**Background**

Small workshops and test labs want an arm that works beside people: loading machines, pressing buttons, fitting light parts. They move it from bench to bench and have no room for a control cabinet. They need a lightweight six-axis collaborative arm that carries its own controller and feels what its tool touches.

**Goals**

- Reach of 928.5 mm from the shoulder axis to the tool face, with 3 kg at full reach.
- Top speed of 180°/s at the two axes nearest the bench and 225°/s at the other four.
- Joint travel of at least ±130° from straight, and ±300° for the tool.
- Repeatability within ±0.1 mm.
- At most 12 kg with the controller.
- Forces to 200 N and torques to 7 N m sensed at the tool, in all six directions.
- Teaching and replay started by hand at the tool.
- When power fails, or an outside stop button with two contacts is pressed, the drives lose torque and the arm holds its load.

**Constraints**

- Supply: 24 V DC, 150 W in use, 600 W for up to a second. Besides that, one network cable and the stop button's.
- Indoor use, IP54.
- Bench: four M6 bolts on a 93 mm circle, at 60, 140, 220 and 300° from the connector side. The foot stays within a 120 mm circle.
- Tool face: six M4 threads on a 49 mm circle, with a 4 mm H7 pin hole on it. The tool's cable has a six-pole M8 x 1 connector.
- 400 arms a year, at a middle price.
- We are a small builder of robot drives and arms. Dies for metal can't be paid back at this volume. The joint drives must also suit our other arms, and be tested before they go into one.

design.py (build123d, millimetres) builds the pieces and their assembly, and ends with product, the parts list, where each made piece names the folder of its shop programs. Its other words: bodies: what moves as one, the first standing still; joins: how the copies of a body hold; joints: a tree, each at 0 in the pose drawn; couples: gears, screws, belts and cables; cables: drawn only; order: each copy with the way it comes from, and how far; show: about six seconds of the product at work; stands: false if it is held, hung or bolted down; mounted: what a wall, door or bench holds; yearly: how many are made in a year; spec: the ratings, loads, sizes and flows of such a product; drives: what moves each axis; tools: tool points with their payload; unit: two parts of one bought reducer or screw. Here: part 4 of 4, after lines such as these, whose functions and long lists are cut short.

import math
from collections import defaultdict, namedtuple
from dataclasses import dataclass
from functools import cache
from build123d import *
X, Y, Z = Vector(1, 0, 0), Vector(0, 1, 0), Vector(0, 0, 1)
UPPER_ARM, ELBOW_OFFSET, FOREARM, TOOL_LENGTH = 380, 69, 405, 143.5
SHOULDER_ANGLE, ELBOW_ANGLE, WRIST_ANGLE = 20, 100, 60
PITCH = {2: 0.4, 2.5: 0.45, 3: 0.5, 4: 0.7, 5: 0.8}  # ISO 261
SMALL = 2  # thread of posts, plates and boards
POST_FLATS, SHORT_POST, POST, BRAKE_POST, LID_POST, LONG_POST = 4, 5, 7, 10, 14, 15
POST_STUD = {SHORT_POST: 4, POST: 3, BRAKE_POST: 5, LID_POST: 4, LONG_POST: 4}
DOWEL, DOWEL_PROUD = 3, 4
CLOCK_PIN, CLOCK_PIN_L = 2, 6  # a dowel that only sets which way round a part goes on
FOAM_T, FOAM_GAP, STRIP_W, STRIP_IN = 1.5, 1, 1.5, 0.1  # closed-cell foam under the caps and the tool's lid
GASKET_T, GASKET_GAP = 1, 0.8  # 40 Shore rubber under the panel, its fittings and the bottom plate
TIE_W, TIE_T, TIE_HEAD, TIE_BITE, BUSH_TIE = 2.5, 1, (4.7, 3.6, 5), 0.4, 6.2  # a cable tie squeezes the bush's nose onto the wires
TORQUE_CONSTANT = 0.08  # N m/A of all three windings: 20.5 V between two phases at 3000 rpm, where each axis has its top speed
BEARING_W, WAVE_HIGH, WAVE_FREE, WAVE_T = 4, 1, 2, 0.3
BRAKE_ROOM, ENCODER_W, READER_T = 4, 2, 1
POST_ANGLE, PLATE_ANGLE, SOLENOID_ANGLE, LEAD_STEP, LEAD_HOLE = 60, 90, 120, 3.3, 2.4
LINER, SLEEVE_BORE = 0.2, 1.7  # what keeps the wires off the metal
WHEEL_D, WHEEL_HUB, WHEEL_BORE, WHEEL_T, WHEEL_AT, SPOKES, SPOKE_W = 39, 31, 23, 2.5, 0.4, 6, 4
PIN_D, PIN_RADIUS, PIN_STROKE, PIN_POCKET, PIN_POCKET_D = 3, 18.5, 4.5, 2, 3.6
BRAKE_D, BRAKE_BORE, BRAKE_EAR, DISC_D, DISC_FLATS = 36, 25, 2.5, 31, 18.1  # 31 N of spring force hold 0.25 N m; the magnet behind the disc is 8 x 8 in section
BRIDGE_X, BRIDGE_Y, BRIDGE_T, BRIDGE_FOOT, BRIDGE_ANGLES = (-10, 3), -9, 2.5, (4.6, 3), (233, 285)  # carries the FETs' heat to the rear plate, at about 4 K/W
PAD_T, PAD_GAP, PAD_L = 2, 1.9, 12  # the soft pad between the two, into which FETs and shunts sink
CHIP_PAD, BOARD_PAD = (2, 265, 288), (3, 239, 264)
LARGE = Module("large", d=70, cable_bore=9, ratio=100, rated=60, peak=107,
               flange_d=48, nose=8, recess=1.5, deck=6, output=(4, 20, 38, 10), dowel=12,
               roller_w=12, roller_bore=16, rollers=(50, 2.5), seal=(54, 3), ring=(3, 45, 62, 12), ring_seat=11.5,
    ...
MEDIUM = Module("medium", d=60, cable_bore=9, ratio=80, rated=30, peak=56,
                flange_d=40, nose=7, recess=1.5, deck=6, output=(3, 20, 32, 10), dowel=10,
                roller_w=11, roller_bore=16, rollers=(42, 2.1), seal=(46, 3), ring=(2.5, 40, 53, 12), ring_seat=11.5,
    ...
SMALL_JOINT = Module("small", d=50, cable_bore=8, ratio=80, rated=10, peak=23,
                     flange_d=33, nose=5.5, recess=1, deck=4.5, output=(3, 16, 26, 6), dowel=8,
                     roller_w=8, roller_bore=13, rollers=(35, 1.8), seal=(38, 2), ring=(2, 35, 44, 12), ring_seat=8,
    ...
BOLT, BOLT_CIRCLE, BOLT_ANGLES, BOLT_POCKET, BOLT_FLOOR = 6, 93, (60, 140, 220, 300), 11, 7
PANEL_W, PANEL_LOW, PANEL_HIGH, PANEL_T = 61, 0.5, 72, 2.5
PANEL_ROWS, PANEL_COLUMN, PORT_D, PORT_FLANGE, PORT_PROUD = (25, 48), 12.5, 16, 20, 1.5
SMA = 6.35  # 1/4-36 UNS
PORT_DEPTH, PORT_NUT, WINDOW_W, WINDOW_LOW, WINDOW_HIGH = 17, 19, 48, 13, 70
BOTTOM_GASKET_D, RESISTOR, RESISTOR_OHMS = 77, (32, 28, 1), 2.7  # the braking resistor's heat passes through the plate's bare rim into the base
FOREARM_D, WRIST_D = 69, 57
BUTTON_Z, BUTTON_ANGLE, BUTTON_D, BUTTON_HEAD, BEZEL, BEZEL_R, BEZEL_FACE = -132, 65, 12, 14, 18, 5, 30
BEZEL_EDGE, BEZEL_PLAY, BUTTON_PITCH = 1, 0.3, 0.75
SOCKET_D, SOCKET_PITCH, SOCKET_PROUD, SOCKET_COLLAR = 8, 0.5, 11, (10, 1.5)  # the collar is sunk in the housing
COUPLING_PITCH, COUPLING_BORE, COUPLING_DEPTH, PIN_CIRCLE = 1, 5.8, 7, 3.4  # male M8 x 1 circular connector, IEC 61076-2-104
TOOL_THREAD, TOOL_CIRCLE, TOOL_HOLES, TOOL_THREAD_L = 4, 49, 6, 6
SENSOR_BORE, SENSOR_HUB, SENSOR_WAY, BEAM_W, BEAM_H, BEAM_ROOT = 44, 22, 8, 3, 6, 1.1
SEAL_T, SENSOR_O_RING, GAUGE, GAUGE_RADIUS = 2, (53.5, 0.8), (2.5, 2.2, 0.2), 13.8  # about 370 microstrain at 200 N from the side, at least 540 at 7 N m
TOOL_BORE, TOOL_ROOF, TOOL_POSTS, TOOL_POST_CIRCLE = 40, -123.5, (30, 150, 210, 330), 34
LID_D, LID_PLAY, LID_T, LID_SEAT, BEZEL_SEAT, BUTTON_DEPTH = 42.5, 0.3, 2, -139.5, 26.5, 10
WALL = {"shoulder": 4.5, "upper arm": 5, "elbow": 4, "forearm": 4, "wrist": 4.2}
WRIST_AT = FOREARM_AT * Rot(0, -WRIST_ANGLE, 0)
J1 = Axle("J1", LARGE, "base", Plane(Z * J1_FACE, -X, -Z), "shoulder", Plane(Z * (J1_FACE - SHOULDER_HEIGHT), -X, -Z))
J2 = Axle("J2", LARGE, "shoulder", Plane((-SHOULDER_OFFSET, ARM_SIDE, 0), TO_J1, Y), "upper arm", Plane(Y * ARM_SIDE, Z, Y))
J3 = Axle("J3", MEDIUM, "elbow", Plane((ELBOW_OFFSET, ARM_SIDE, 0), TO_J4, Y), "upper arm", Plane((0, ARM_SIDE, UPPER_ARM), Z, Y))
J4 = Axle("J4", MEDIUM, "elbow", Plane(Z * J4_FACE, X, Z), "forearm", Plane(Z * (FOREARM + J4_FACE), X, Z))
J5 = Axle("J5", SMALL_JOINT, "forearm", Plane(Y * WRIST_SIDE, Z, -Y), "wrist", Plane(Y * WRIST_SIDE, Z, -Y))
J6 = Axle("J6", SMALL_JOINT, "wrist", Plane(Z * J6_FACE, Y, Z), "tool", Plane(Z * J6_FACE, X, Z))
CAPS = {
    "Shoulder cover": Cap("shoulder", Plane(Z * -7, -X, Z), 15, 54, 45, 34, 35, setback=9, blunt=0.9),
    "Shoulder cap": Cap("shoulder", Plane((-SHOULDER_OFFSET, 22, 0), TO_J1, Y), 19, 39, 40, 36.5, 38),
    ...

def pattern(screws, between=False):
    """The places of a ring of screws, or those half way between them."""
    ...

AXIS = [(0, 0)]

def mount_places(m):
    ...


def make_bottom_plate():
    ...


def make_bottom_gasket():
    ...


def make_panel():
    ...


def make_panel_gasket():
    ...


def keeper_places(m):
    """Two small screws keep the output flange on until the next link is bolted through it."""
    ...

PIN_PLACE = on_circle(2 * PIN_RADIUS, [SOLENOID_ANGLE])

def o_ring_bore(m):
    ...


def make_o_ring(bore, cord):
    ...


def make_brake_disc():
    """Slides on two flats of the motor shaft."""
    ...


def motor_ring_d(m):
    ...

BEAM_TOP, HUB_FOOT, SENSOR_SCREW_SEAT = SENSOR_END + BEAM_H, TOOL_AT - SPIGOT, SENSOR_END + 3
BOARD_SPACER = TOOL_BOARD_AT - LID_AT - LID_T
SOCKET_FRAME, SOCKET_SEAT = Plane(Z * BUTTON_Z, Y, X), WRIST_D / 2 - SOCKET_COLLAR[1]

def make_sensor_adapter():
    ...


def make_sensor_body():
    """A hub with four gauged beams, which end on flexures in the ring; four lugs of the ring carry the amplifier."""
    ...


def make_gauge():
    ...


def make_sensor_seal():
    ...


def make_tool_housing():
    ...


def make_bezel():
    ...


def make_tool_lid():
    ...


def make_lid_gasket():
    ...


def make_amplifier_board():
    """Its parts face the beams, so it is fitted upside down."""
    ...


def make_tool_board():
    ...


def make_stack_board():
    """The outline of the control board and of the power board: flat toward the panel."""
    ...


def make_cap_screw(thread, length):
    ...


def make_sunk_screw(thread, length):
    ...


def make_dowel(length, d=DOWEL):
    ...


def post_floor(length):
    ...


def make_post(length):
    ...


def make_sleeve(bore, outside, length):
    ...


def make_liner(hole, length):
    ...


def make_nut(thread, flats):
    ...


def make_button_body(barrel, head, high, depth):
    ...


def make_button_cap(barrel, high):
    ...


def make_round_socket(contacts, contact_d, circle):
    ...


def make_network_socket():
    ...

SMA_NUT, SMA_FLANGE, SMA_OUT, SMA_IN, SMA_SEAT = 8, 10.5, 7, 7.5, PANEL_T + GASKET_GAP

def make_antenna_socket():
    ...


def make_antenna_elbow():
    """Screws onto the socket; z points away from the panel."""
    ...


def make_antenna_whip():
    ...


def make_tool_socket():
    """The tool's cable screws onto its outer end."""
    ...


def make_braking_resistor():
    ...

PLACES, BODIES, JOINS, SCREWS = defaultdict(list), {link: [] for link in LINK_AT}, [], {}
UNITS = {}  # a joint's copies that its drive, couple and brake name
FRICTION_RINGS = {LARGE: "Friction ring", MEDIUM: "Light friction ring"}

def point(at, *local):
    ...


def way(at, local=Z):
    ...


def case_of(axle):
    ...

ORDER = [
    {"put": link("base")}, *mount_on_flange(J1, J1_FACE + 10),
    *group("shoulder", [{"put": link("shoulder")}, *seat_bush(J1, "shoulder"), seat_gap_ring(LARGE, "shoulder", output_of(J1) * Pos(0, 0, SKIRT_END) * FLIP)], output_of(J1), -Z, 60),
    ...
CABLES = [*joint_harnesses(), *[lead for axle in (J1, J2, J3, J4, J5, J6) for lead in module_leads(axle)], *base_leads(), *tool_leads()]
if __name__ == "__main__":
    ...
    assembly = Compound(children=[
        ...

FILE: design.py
        *[at * make_brake_disc() for at in PLACES["Spring brake disc"]],  # Spring brake disc
        *[at * make_sensor_adapter() for at in PLACES["Sensor adapter"]],  # Sensor adapter
        *[at * make_amplifier_board() for at in PLACES["Amplifier board"]],  # Amplifier board
        *[at * make_sensor_body() for at in PLACES["Sensor body"]],  # Sensor body
        *[at * make_gauge() for at in PLACES["Strain gauge"]],  # Strain gauge
        *[at * make_o_ring(*SENSOR_O_RING) for at in PLACES["Sensor O-ring"]],  # Sensor O-ring
        *[at * make_sensor_seal() for at in PLACES["Sensor seal"]],  # Sensor seal
        *[at * make_liner(SENSOR_WAY, BEAM_TOP - TOOL_ROOF) for at in PLACES["Sensor liner"]],  # Sensor liner
        *[at * make_tool_housing() for at in PLACES["Tool housing"]],  # Tool housing
        *[at * make_tool_socket() for at in PLACES["Tool socket"]],  # Tool socket
        *[at * make_bezel() for at in PLACES["Button bezel"]],  # Button bezel
        *[at * make_tool_board() for at in PLACES["Tool board"]],  # Tool board
        *[at * make_sleeve(SMALL + 0.2, 4, BOARD_SPACER) for at in PLACES["Board spacer"]],  # Board spacer
        *[at * make_lid_gasket() for at in PLACES["Lid gasket"]],  # Lid gasket
        *[at * make_tool_lid() for at in PLACES["Tool lid"]],  # Tool lid
        *[at * make_bottom_plate() for at in PLACES["Bottom plate"]],  # Bottom plate
        *[at * make_bottom_gasket() for at in PLACES["Bottom gasket"]],  # Bottom gasket
        *[at * make_braking_resistor() for at in PLACES["Braking resistor"]],  # Braking resistor
        *[at * make_stack_board() for at in PLACES["Control board"]],  # Control board
        *[at * make_stack_board() for at in PLACES["Power board"]],  # Power board
        *[at * make_panel() for at in PLACES["Panel"]],  # Panel
        *[at * make_panel_gasket() for at in PLACES["Panel gasket"]],  # Panel gasket
        *[at * make_network_socket() for at in PLACES["Network socket"]],  # Network socket
        *[at * make_antenna_socket() for at in PLACES["Antenna socket"]],  # Antenna socket
        *[at * make_antenna_elbow() for at in PLACES["Antenna elbow"]],  # Antenna elbow
        *[at * make_antenna_whip() for at in PLACES["Antenna"]],  # Antenna
        *[at * make_button_body(BUTTON_D, BUTTON_HEAD, 1, BUTTON_DEPTH) for at in PLACES["Teach button body"]],  # Teach button body
        *[at * make_button_cap(BUTTON_D, 1) for at in PLACES["Teach button"]],  # Teach button
        *[at * make_button_body(BUTTON_D, BUTTON_HEAD, 1, BUTTON_DEPTH) for at in PLACES["Replay button body"]],  # Replay button body
        *[at * make_button_cap(BUTTON_D, 1) for at in PLACES["Replay button"]],  # Replay button
        *[at * make_button_body(PORT_D, PORT_FLANGE, PORT_PROUD, PORT_DEPTH) for at in PLACES["Power switch body"]],  # Power switch body
        *[at * make_button_cap(PORT_D, PORT_PROUD) for at in PLACES["Power switch"]],  # Power switch
        *[at * make_round_socket(2, 2.5, 4.5) for at in PLACES["Power socket"]],  # Power socket
        *[at * make_round_socket(12, 0.8, 6.5) for at in PLACES["Signal socket"]],  # Signal socket
        *[at * make_sleeve(PORT_D, PORT_FLANGE, GASKET_T) for at in PLACES["Port seal"]],  # Port seal
        *[at * make_sleeve(SMA, SMA_FLANGE, GASKET_T) for at in PLACES["Antenna seal"]],  # Antenna seal
        *[at * make_nut(PORT_D, PORT_NUT) for at in PLACES["Panel nut"]],  # Panel nut
        *[at * make_nut(SMA, SMA_NUT) for at in PLACES["Antenna nut"]],  # Antenna nut
        *[at * make_post(SHORT_POST) for at in PLACES["Post 5"]],  # Post 5
        *[at * make_post(POST) for at in PLACES["Post 7"]],  # Post 7
        *[at * make_post(BRAKE_POST) for at in PLACES["Post 10"]],  # Post 10
        *[at * make_post(LID_POST) for at in PLACES["Post 14"]],  # Post 14
        *[at * make_post(LONG_POST) for at in PLACES["Post 15"]],  # Post 15
        *[at * make_dowel(LARGE.dowel) for at in PLACES["Dowel 3x12"]],  # Dowel 3x12
        *[at * make_dowel(MEDIUM.dowel) for at in PLACES["Dowel 3x10"]],  # Dowel 3x10
        *[at * make_dowel(SMALL_JOINT.dowel) for at in PLACES["Dowel 3x8"]],  # Dowel 3x8
        *[at * make_dowel(CLOCK_PIN_L, CLOCK_PIN) for at in PLACES["Dowel 2x6"]],  # Dowel 2x6
        *[at * make_cap_screw(2, 4) for at in PLACES["Cap screw M2x4"]],  # Cap screw M2x4
        *[at * make_cap_screw(2, 6) for at in PLACES["Cap screw M2x6"]],  # Cap screw M2x6
        *[at * make_cap_screw(2, 8) for at in PLACES["Cap screw M2x8"]],  # Cap screw M2x8
        *[at * make_cap_screw(2, 10) for at in PLACES["Cap screw M2x10"]],  # Cap screw M2x10
        *[at * make_cap_screw(2, 16) for at in PLACES["Cap screw M2x16"]],  # Cap screw M2x16
        *[at * make_cap_screw(2, 35) for at in PLACES["Cap screw M2x35"]],  # Cap screw M2x35
        *[at * make_cap_screw(2.5, 8) for at in PLACES["Cap screw M2.5x8"]],  # Cap screw M2.5x8
        *[at * make_cap_screw(2.5, 16) for at in PLACES["Cap screw M2.5x16"]],  # Cap screw M2.5x16
        *[at * make_cap_screw(2.5, 20) for at in PLACES["Cap screw M2.5x20"]],  # Cap screw M2.5x20
        *[at * make_cap_screw(2.5, 40) for at in PLACES["Cap screw M2.5x40"]],  # Cap screw M2.5x40
        *[at * make_cap_screw(3, 10) for at in PLACES["Cap screw M3x10"]],  # Cap screw M3x10
        *[at * make_cap_screw(3, 16) for at in PLACES["Cap screw M3x16"]],  # Cap screw M3x16
        *[at * make_cap_screw(3, 20) for at in PLACES["Cap screw M3x20"]],  # Cap screw M3x20
        *[at * make_cap_screw(3, 45) for at in PLACES["Cap screw M3x45"]],  # Cap screw M3x45
        *[at * make_cap_screw(4, 20) for at in PLACES["Cap screw M4x20"]],  # Cap screw M4x20
        *[at * make_cap_screw(5, 12) for at in PLACES["Cap screw M5x12"]],  # Cap screw M5x12
        *[at * make_sunk_screw(2, 6) for at in PLACES["Countersunk screw M2x6"]],  # Countersunk screw M2x6
        *[at * make_sunk_screw(2, 8) for at in PLACES["Countersunk screw M2x8"]],  # Countersunk screw M2x8
        *[at * make_sunk_screw(2.5, 8) for at in PLACES["Countersunk screw M2.5x8"]],  # Countersunk screw M2.5x8
        *[at * make_sunk_screw(3, 8) for at in PLACES["Countersunk screw M3x8"]],  # Countersunk screw M3x8
    ])


# ================================================================ what each piece is
WHITE, BLACK, BARE, STEEL, BOARD, FOAM = "#ececf2 paint", "#18181a plastic", "aluminium", "steel", "green plastic", "light grey plastic"
AL, HARD_AL, CAST_AL = "aluminium 6061-T6", "aluminium 7075-T6", "aluminium A356"


def made(name, material, finish):
    return {name: {"folder": name.lower().replace(" ", "_"), "material": material, "finish": finish}}


def bought(name, what, material, finish, grams, threads=()):
    return {name: {"bought": what, "material": material, "finish": finish, "grams": grams, **({"threads": list(threads)} if threads else {})}}


def tapped(places, d, z0, z1, male=False, pitch=0):
    return [{"male": male, "d": d, "pitch": pitch or PITCH[d], "from": [round(x, 4), round(y, 4), z0], "to": [round(x, 4), round(y, 4), z1]} for x, y in places]


def module_pieces(m):
    """Bearing unit, lip seal and motor are slim sizes that their makers supply to order; the reducer's maker bores the hub and drills the rings to order."""
    size, grams = m.size.title(), dict(zip(("outer", "inner", "flex", "spline", "cam", "hub", "oldham", "stator", "windings", "rotor"), m.grams))
    roller = f"crossed roller bearing unit {m.roller_bore} x {m.d} x {m.roller_w}"
    reducer = f"strain wave reducer, high-torque cup set {m.gear_size} with Oldham coupling, {m.ratio} to 1, {m.rated} N m"
    motor = f"frameless torque motor {m.stator[0]} x {m.stator[2]}, 24 V, {m.motor} N m at {m.amps[0]} A, {TORQUE_CONSTANT} N m/A, with 10k thermistor"
    inner_threads = (tapped(pattern(m.output), m.output[0], m.nose, m.roller_end) + tapped(keeper_places(m), SMALL, m.nose, m.roller_end)
                     + tapped(pattern(m.flex), m.flex[0], m.roller_end, m.nose + 1.5))
    return {**made(f"{size} output flange", HARD_AL, BARE), **made(f"{size} cable tube", HARD_AL, BARE), **made(f"{size} gear housing", AL, BARE),
            **made(f"{size} motor case", AL, BARE), **made(f"{size} rear plate", AL, BARE), **made(f"{size} motor shaft", "alloy steel 42CrMo4", "blackened steel"),
            **made(f"{size} clamp ring", "stainless steel 304", "stainless steel"), **made(f"{size} gap ring", "rubber NBR", "light grey rubber"),
            **bought(f"{size} roller outer ring", roller, "bearing steel", STEEL, grams["outer"], tapped(mount_places(m), m.ring[0], m.nose, m.roller_end)),
            **bought(f"{size} roller inner ring", roller, "bearing steel", STEEL, grams["inner"], inner_threads),
            **bought(f"{size} lip seal", f"lip seal {m.flange_d} x {m.seal[0]} x {m.seal[1]}, NBR", "rubber NBR", "black rubber", 2),
            **bought(f"{size} tube liner", f"insulating sleeve {m.cable_bore} x {LINER}, {m.shaft_end:g} long", "PA6", "white plastic", round(m.cable_bore * m.shaft_end / 1400, 1)),
            **bought(f"{size} flexspline", reducer, "steel", STEEL, grams["flex"]), **bought(f"{size} circular spline", reducer, "steel", STEEL, grams["spline"]),
            **bought(f"{size} wave generator", reducer, "steel", STEEL, grams["cam"]), **bought(f"{size} wave generator hub", reducer, "steel", STEEL, grams["hub"]),
            **bought(f"{size} Oldham ring", reducer, "steel", STEEL, grams["oldham"]),
            **bought(f"{size} stator", motor, "electrical steel", "dark grey paint", grams["stator"]), **bought(f"{size} windings", motor, "copper", "copper", grams["windings"]),
            **bought(f"{size} rotor", motor, "steel", "nickel", grams["rotor"]), f"{size} O-ring": {"bought": f"ORING {o_ring_bore(m):g}x{m.cord:g}"}}


def brake_kind_pieces(kind, m):
    return {**made(f"{kind} drive board", "FR4", BOARD),
            **bought(f"{kind} motor encoder ring", f"steel-backed magnetic encoder ring {m.encoder_seat} x {motor_ring_d(m)}, 16 bit", "ferrite", "dark grey plastic", 2),
            **bought(f"{kind} output encoder ring", f"steel-backed magnetic encoder ring {m.tube_seat} x {m.tube_race - 1}, 18 bit absolute", "ferrite", "dark grey plastic", 1),
            **bought(f"{kind} encoder reader", f"two-track encoder reader {m.post_circle}, 3.3 V", "FR4", BOARD, 2)}


def bearing_pieces(number, bore, outside, grams):
    what = f"sealed ball bearing {number}, {bore} x {outside} x {BEARING_W}"
    return {**bought(f"Bearing {number} inner ring", what, "bearing steel", STEEL, 0.4 * grams), **bought(f"Bearing {number} outer ring", what, "bearing steel", STEEL, 0.6 * grams)}


def button_pieces(name, what, barrel, depth, pitch, finish, grams):
    return {**bought(f"{name} body", what, "stainless steel", "stainless steel", grams, tapped(AXIS, barrel, 0, -depth, True, pitch)), **bought(name, what, "PC", finish, 0.5)}


PORT_THREAD = tapped(AXIS, PORT_D, 0, -PORT_DEPTH, True, 1)
SMA_PITCH = 0.706
SOLENOID, SPRING_BRAKE = f"pin brake solenoid 24 V 2 W, stroke {PIN_STROKE}, hardened pin, spring to lock", f"spring brake {BRAKE_D} x {SMALL_JOINT.brake_room + ENCODER_W}, 24 V 3 W, {SMALL_JOINT.brake} N m"
ANTENNA = "2.4 GHz antenna with right-angle SMA plug"
PIECES = {
    **{name: entry for body in ("base", *WALL) for name, entry in made(body.capitalize(), CAST_AL, WHITE).items()},
    **{name: entry for cap in CAPS for name, entry in made(cap, "ABS", BLACK).items()},
    **{name: entry for cap in CAPS for name, entry in bought(f"{cap} strip", f"self-adhesive closed-cell foam strip {STRIP_W} x {FOAM_T}, cut to length", "foam", BLACK, 0.1).items()},
    **made("Narrow band", "silicone", "black rubber"), **made("Wide band", "silicone", "black rubber"), **made("Wrist band", "silicone", "black rubber"),
    **made("Forearm hub", AL, BARE), **made("Brake wheel", "wear steel 450 HB", "blackened steel"), **made("Wheel spacer", "stainless steel 304", "stainless steel"),
    **made("Bottom plate", "aluminium 5052-H32", BARE), **made("Bottom gasket", "rubber EPDM", "black rubber"),
    **made("Panel", "aluminium 5052-H32", "#1f3fb4 paint"), **made("Panel gasket", "rubber EPDM", "black rubber"),
    **made("Control board", "FR4", BOARD), **made("Power board", "FR4", BOARD), **made("Amplifier board", "FR4", BOARD), **made("Tool board", "FR4", BOARD),
    **made("Sensor adapter", AL, BARE), **made("Sensor body", HARD_AL, BARE), **made("Sensor seal", "foam", FOAM), **made("Lid gasket", "foam", FOAM),
    "Sensor O-ring": {"bought": "ORING {}x{}".format(*SENSOR_O_RING)}, **made("Cable bush", "silicone", "black rubber"),
    **made("Tool housing", AL, BARE), **made("Tool lid", "aluminium 5052-H32", BARE), **made("Button bezel", AL, BARE),
    **module_pieces(LARGE), **module_pieces(MEDIUM), **module_pieces(SMALL_JOINT),
    **brake_kind_pieces("Pin brake joint", LARGE), **brake_kind_pieces("Spring brake joint", SMALL_JOINT),
    **bearing_pieces(6705, 25, 32, 7), **bearing_pieces(6704, 20, 27, 6), **bearing_pieces(6701, 12, 18, 3), **bearing_pieces(6700, 10, 15, 2),
    **{f"Wave washer {race}": {"bought": f"wave washer for a {race} bore, {WAVE_T} thick, {WAVE_FREE} free, {WAVE_HIGH} fitted", "material": "spring steel", "finish": "blackened steel",
                               "grams": 0.3, "flexible": True} for race in (LARGE.race, SMALL_JOINT.race)},
    **{name: entry for m, ring in FRICTION_RINGS.items() for name, entry in bought(
        ring, f"torque-limiting tolerance ring {m.brake_seat} x {WHEEL_BORE} x {WHEEL_T}, slips at {m.brake} N m", "stainless steel", "stainless steel", 0.3).items()},
    **bought("Braking resistor", f"thick-film braking resistor on steel with 150 C thermal fuse, {RESISTOR_OHMS} ohm, 30 W on a heat sink, 400 W for 1 s", "stainless steel", "green paint", 8),
    **made("Heat bridge", AL, BARE), **bought("Thermal pad", f"soft thermal gap pad {BRIDGE_X[1] - BRIDGE_X[0]} x {PAD_L} x {PAD_T}, 5 W/mK, self-adhesive", "silicone", "light grey rubber", 0.9),
    **{name: entry for pad, (thickness, *_) in (("Chip pad", CHIP_PAD), ("Board pad", BOARD_PAD)) for name, entry in bought(
        pad, f"soft thermal gap pad {thickness} thick, 5 W/mK, self-adhesive, cut to a sector", "silicone", "light grey rubber", thickness / 10).items()},
    **{name: {"bought": f"cable tie {TIE_W} x 100, nylon, 80 N, cut off for a {round_what}", "material": "PA66", "finish": "white plastic", "grams": 0.15, "flexible": True}
       for name, round_what in (("Bush tie", "bush"), ("Board tie", f"{LARGE.board[1]} board"), ("Wrist board tie", f"{SMALL_JOINT.board[1]} board"))},
    **bought("Brake solenoid", SOLENOID, "steel", "zinc steel", 6), **bought("Brake pin", SOLENOID, "steel", STEEL, 1),
    **bought("Spring brake", SPRING_BRAKE, "steel", "zinc steel", 55), **bought("Spring brake disc", SPRING_BRAKE, "steel", "dark grey paint", 3),
    **{name: entry for length in POST_STUD for name, entry in bought(
        f"Post {length}", f"hexagon standoff M{SMALL} x {length} + {POST_STUD[length]}, male and female", "brass", "brass", round(0.1 * length, 1),
        tapped(AXIS, SMALL, length, post_floor(length)) + tapped(AXIS, SMALL, 0, -POST_STUD[length], True)).items()},
    **bought("Sensor liner", f"insulating sleeve {SENSOR_WAY - 2 * LINER:g} x {LINER}", "PA6", "white plastic", 0.06),
    **bought("Wire sleeve", f"silicone sleeve {SLEEVE_BORE} x {LEAD_HOLE}", "silicone", "black rubber", 0.01),
    **bought("Board spacer", f"spacer 2.2 x 4 x {BOARD_SPACER:g}", "PA6", "white plastic", 0.1),
    **bought("Strain gauge", "foil strain gauge, two parallel grids of 1000 ohm, compensated for aluminium", "polyimide", "#b8742a plastic", 0.002),
    **button_pieces("Teach button", "sealed push button 12, green, 24 V 0.1 A", BUTTON_D, BUTTON_DEPTH, BUTTON_PITCH, "#4d8a4f plastic", 4),
    **button_pieces("Replay button", "sealed push button 12, blue, 24 V 0.1 A", BUTTON_D, BUTTON_DEPTH, BUTTON_PITCH, "#3b62b0 plastic", 4),
    **button_pieces("Power switch", "sealed latching push switch 16, 24 V 3 A", PORT_D, PORT_DEPTH, 1, "stainless steel", 10),
    **bought("Power socket", "sealed circular power socket 16, 2 poles, 24 V 25 A", "brass", "nickel", 11, PORT_THREAD),
    **bought("Signal socket", "sealed circular signal socket 16, 12 poles", "brass", "nickel", 11, PORT_THREAD),
    **bought("Network socket", "sealed RJ45 panel socket 16", "PA6", BLACK, 6, PORT_THREAD),
    **bought("Port seal", f"sealing washer {PORT_D} x {PORT_FLANGE} x {GASKET_T}", "rubber NBR", "black rubber", 0.14),
    **bought("Antenna seal", f"sealing washer {SMA} x {SMA_FLANGE} x {GASKET_T}", "rubber NBR", "black rubber", 0.07),
    **bought("Panel nut", "panel nut M16 x 1", "brass", "nickel", 2, tapped(AXIS, PORT_D, 0, -2, pitch=1)),
    **bought("Antenna socket", "SMA bulkhead socket with coaxial lead", "brass", "gold", 3, tapped(AXIS, SMA, SMA_OUT, -PANEL_T, True, SMA_PITCH)),
    **bought("Antenna nut", "SMA nut 1/4-36", "brass", "gold", 0.4, tapped(AXIS, SMA, 0, -2, pitch=SMA_PITCH)),
    **bought("Antenna elbow", ANTENNA, "brass", "gold", 5, tapped(AXIS, SMA, 3, SMA_OUT, pitch=SMA_PITCH)), **bought("Antenna", ANTENNA, "TPE", BLACK, 3),
    **bought("Tool socket", f"sealed circular panel socket, male, coupling thread M{SOCKET_D} x {COUPLING_PITCH}, 6 poles, 30 V 2 A", "brass", "nickel", 6,
             tapped(AXIS, SOCKET_D, SOCKET_SEAT, TOOL_BORE / 2, True, SOCKET_PITCH) + tapped(AXIS, SOCKET_D, WRIST_D / 2 + SOCKET_PROUD, WRIST_D / 2, True, COUPLING_PITCH)),
    **{f"Dowel {size}": {"bought": f"ISO2338 {size}"} for size in (f"{CLOCK_PIN}x{CLOCK_PIN_L}", *[f"{DOWEL}x{m.dowel}" for m in (LARGE, MEDIUM, SMALL_JOINT)])},
    **{name: {"bought": standard} for name, standard in SCREWS.items()}}

# Each axis: its module, the link it turns on, the link it moves, the side of the module's z that counts positive, range from the pose, speed
AXES = [(J1, "base", "shoulder", -1, (-178, 178), 180),
        (J2, "shoulder", "upper arm", -1, (-178 - SHOULDER_ANGLE, 178 - SHOULDER_ANGLE), 180),
        (J3, "upper arm", "elbow", -1, (-145 - ELBOW_ANGLE, 178 - ELBOW_ANGLE), 225),
        (J4, "elbow", "forearm", -1, (-178, 178), 225),
        (J5, "forearm", "wrist", 1, (-178 - WRIST_ANGLE, 178 - WRIST_ANGLE), 225),
        (J6, "wrist", "tool", -1, (-360, 360), 225)]


def axis_joints(axle, on, moves, side, limits, _):
    case, name, brake = case_of(axle), axle.name, UNITS[axle.name]["brake"]
    line = {"type": "hinge", "at": point(case, 0, 0, axle.module.nose), "axis": way(case, Z * side)}
    joints = [{"name": name, "on": on, "moves": moves, **line, "range": list(limits)}, {"name": f"{name} rotor", "on": axle.holder, "moves": f"{name} rotor", **line}]
    if brake:
        joints.append({"name": f"{name} brake pin", "type": "slide", "on": axle.holder, "moves": f"{name} brake pin", "at": point(case, *PIN_PLACE[0], axle.module.back),
                       "axis": way(case, -Z), "range": [0, PIN_STROKE], "holds_by": brake})  # the coil holds it in; its spring drops it between the spokes
    return joints


product = {
    "name": "Six-axis lightweight collaborative arm",
    "yearly": 400,
    "pieces": PIECES,
    "bodies": BODIES,
    "joins": JOINS,
    "joints": [joint for axis in AXES for joint in axis_joints(*axis)],
    "couples": [{"follows": f"{axle.name} rotor", "drive": axle.name, "ratio": axle.module.ratio * (-1 if on == axle.holder else 1),
                 "between": UNITS[axle.name]["reducer"], "unit": True} for axle, on, *_ in AXES],
    "drives": [{"joint": axle.name, "by": UNITS[axle.name]["motor"], "rated": axle.module.rated, "peak": axle.module.peak, "speed": speed, "brake": True}
               for axle, *_, speed in AXES],
    "tools": [{"on": "Tool housing-1", "at": point(WRIST_AT, 0, 0, -TOOL_LENGTH), "payload_kg": 3}],
    "cables": CABLES,
    "order": ORDER,
    "show": [{"move": {"J2": 25, "J3": -5, "J5": -20, "J6": 45}, "seconds": 1},
             {"move": {"J1": 90, "J2": -15, "J3": -10, "J5": 25, "J6": 0}, "seconds": 1.2},
             {"move": {"J1": 130, "J2": 10, "J3": -30, "J4": 90, "J5": -10, "J6": -180}, "seconds": 1.3},
             {"move": {"J1": -60, "J2": 5, "J3": -5, "J4": 0, "J5": 0, "J6": 190}, "seconds": 1.8},
             {"move": {"J1": 0, "J2": 0, "J3": 0, "J6": 0}, "seconds": 1}],
    "stands": False,
    "mounted": ["Base-1"],
    "spec": {"grams": 10100, "volts": 24, "watts": 150, "ip": 54, "mates": [["Tool housing-1", f"PCD {TOOL_CIRCLE}"], ["Base-1", f"PCD {BOLT_CIRCLE}"], ["Tool socket-1", f"M{SOCKET_D}x{COUPLING_PITCH}"]]},
}
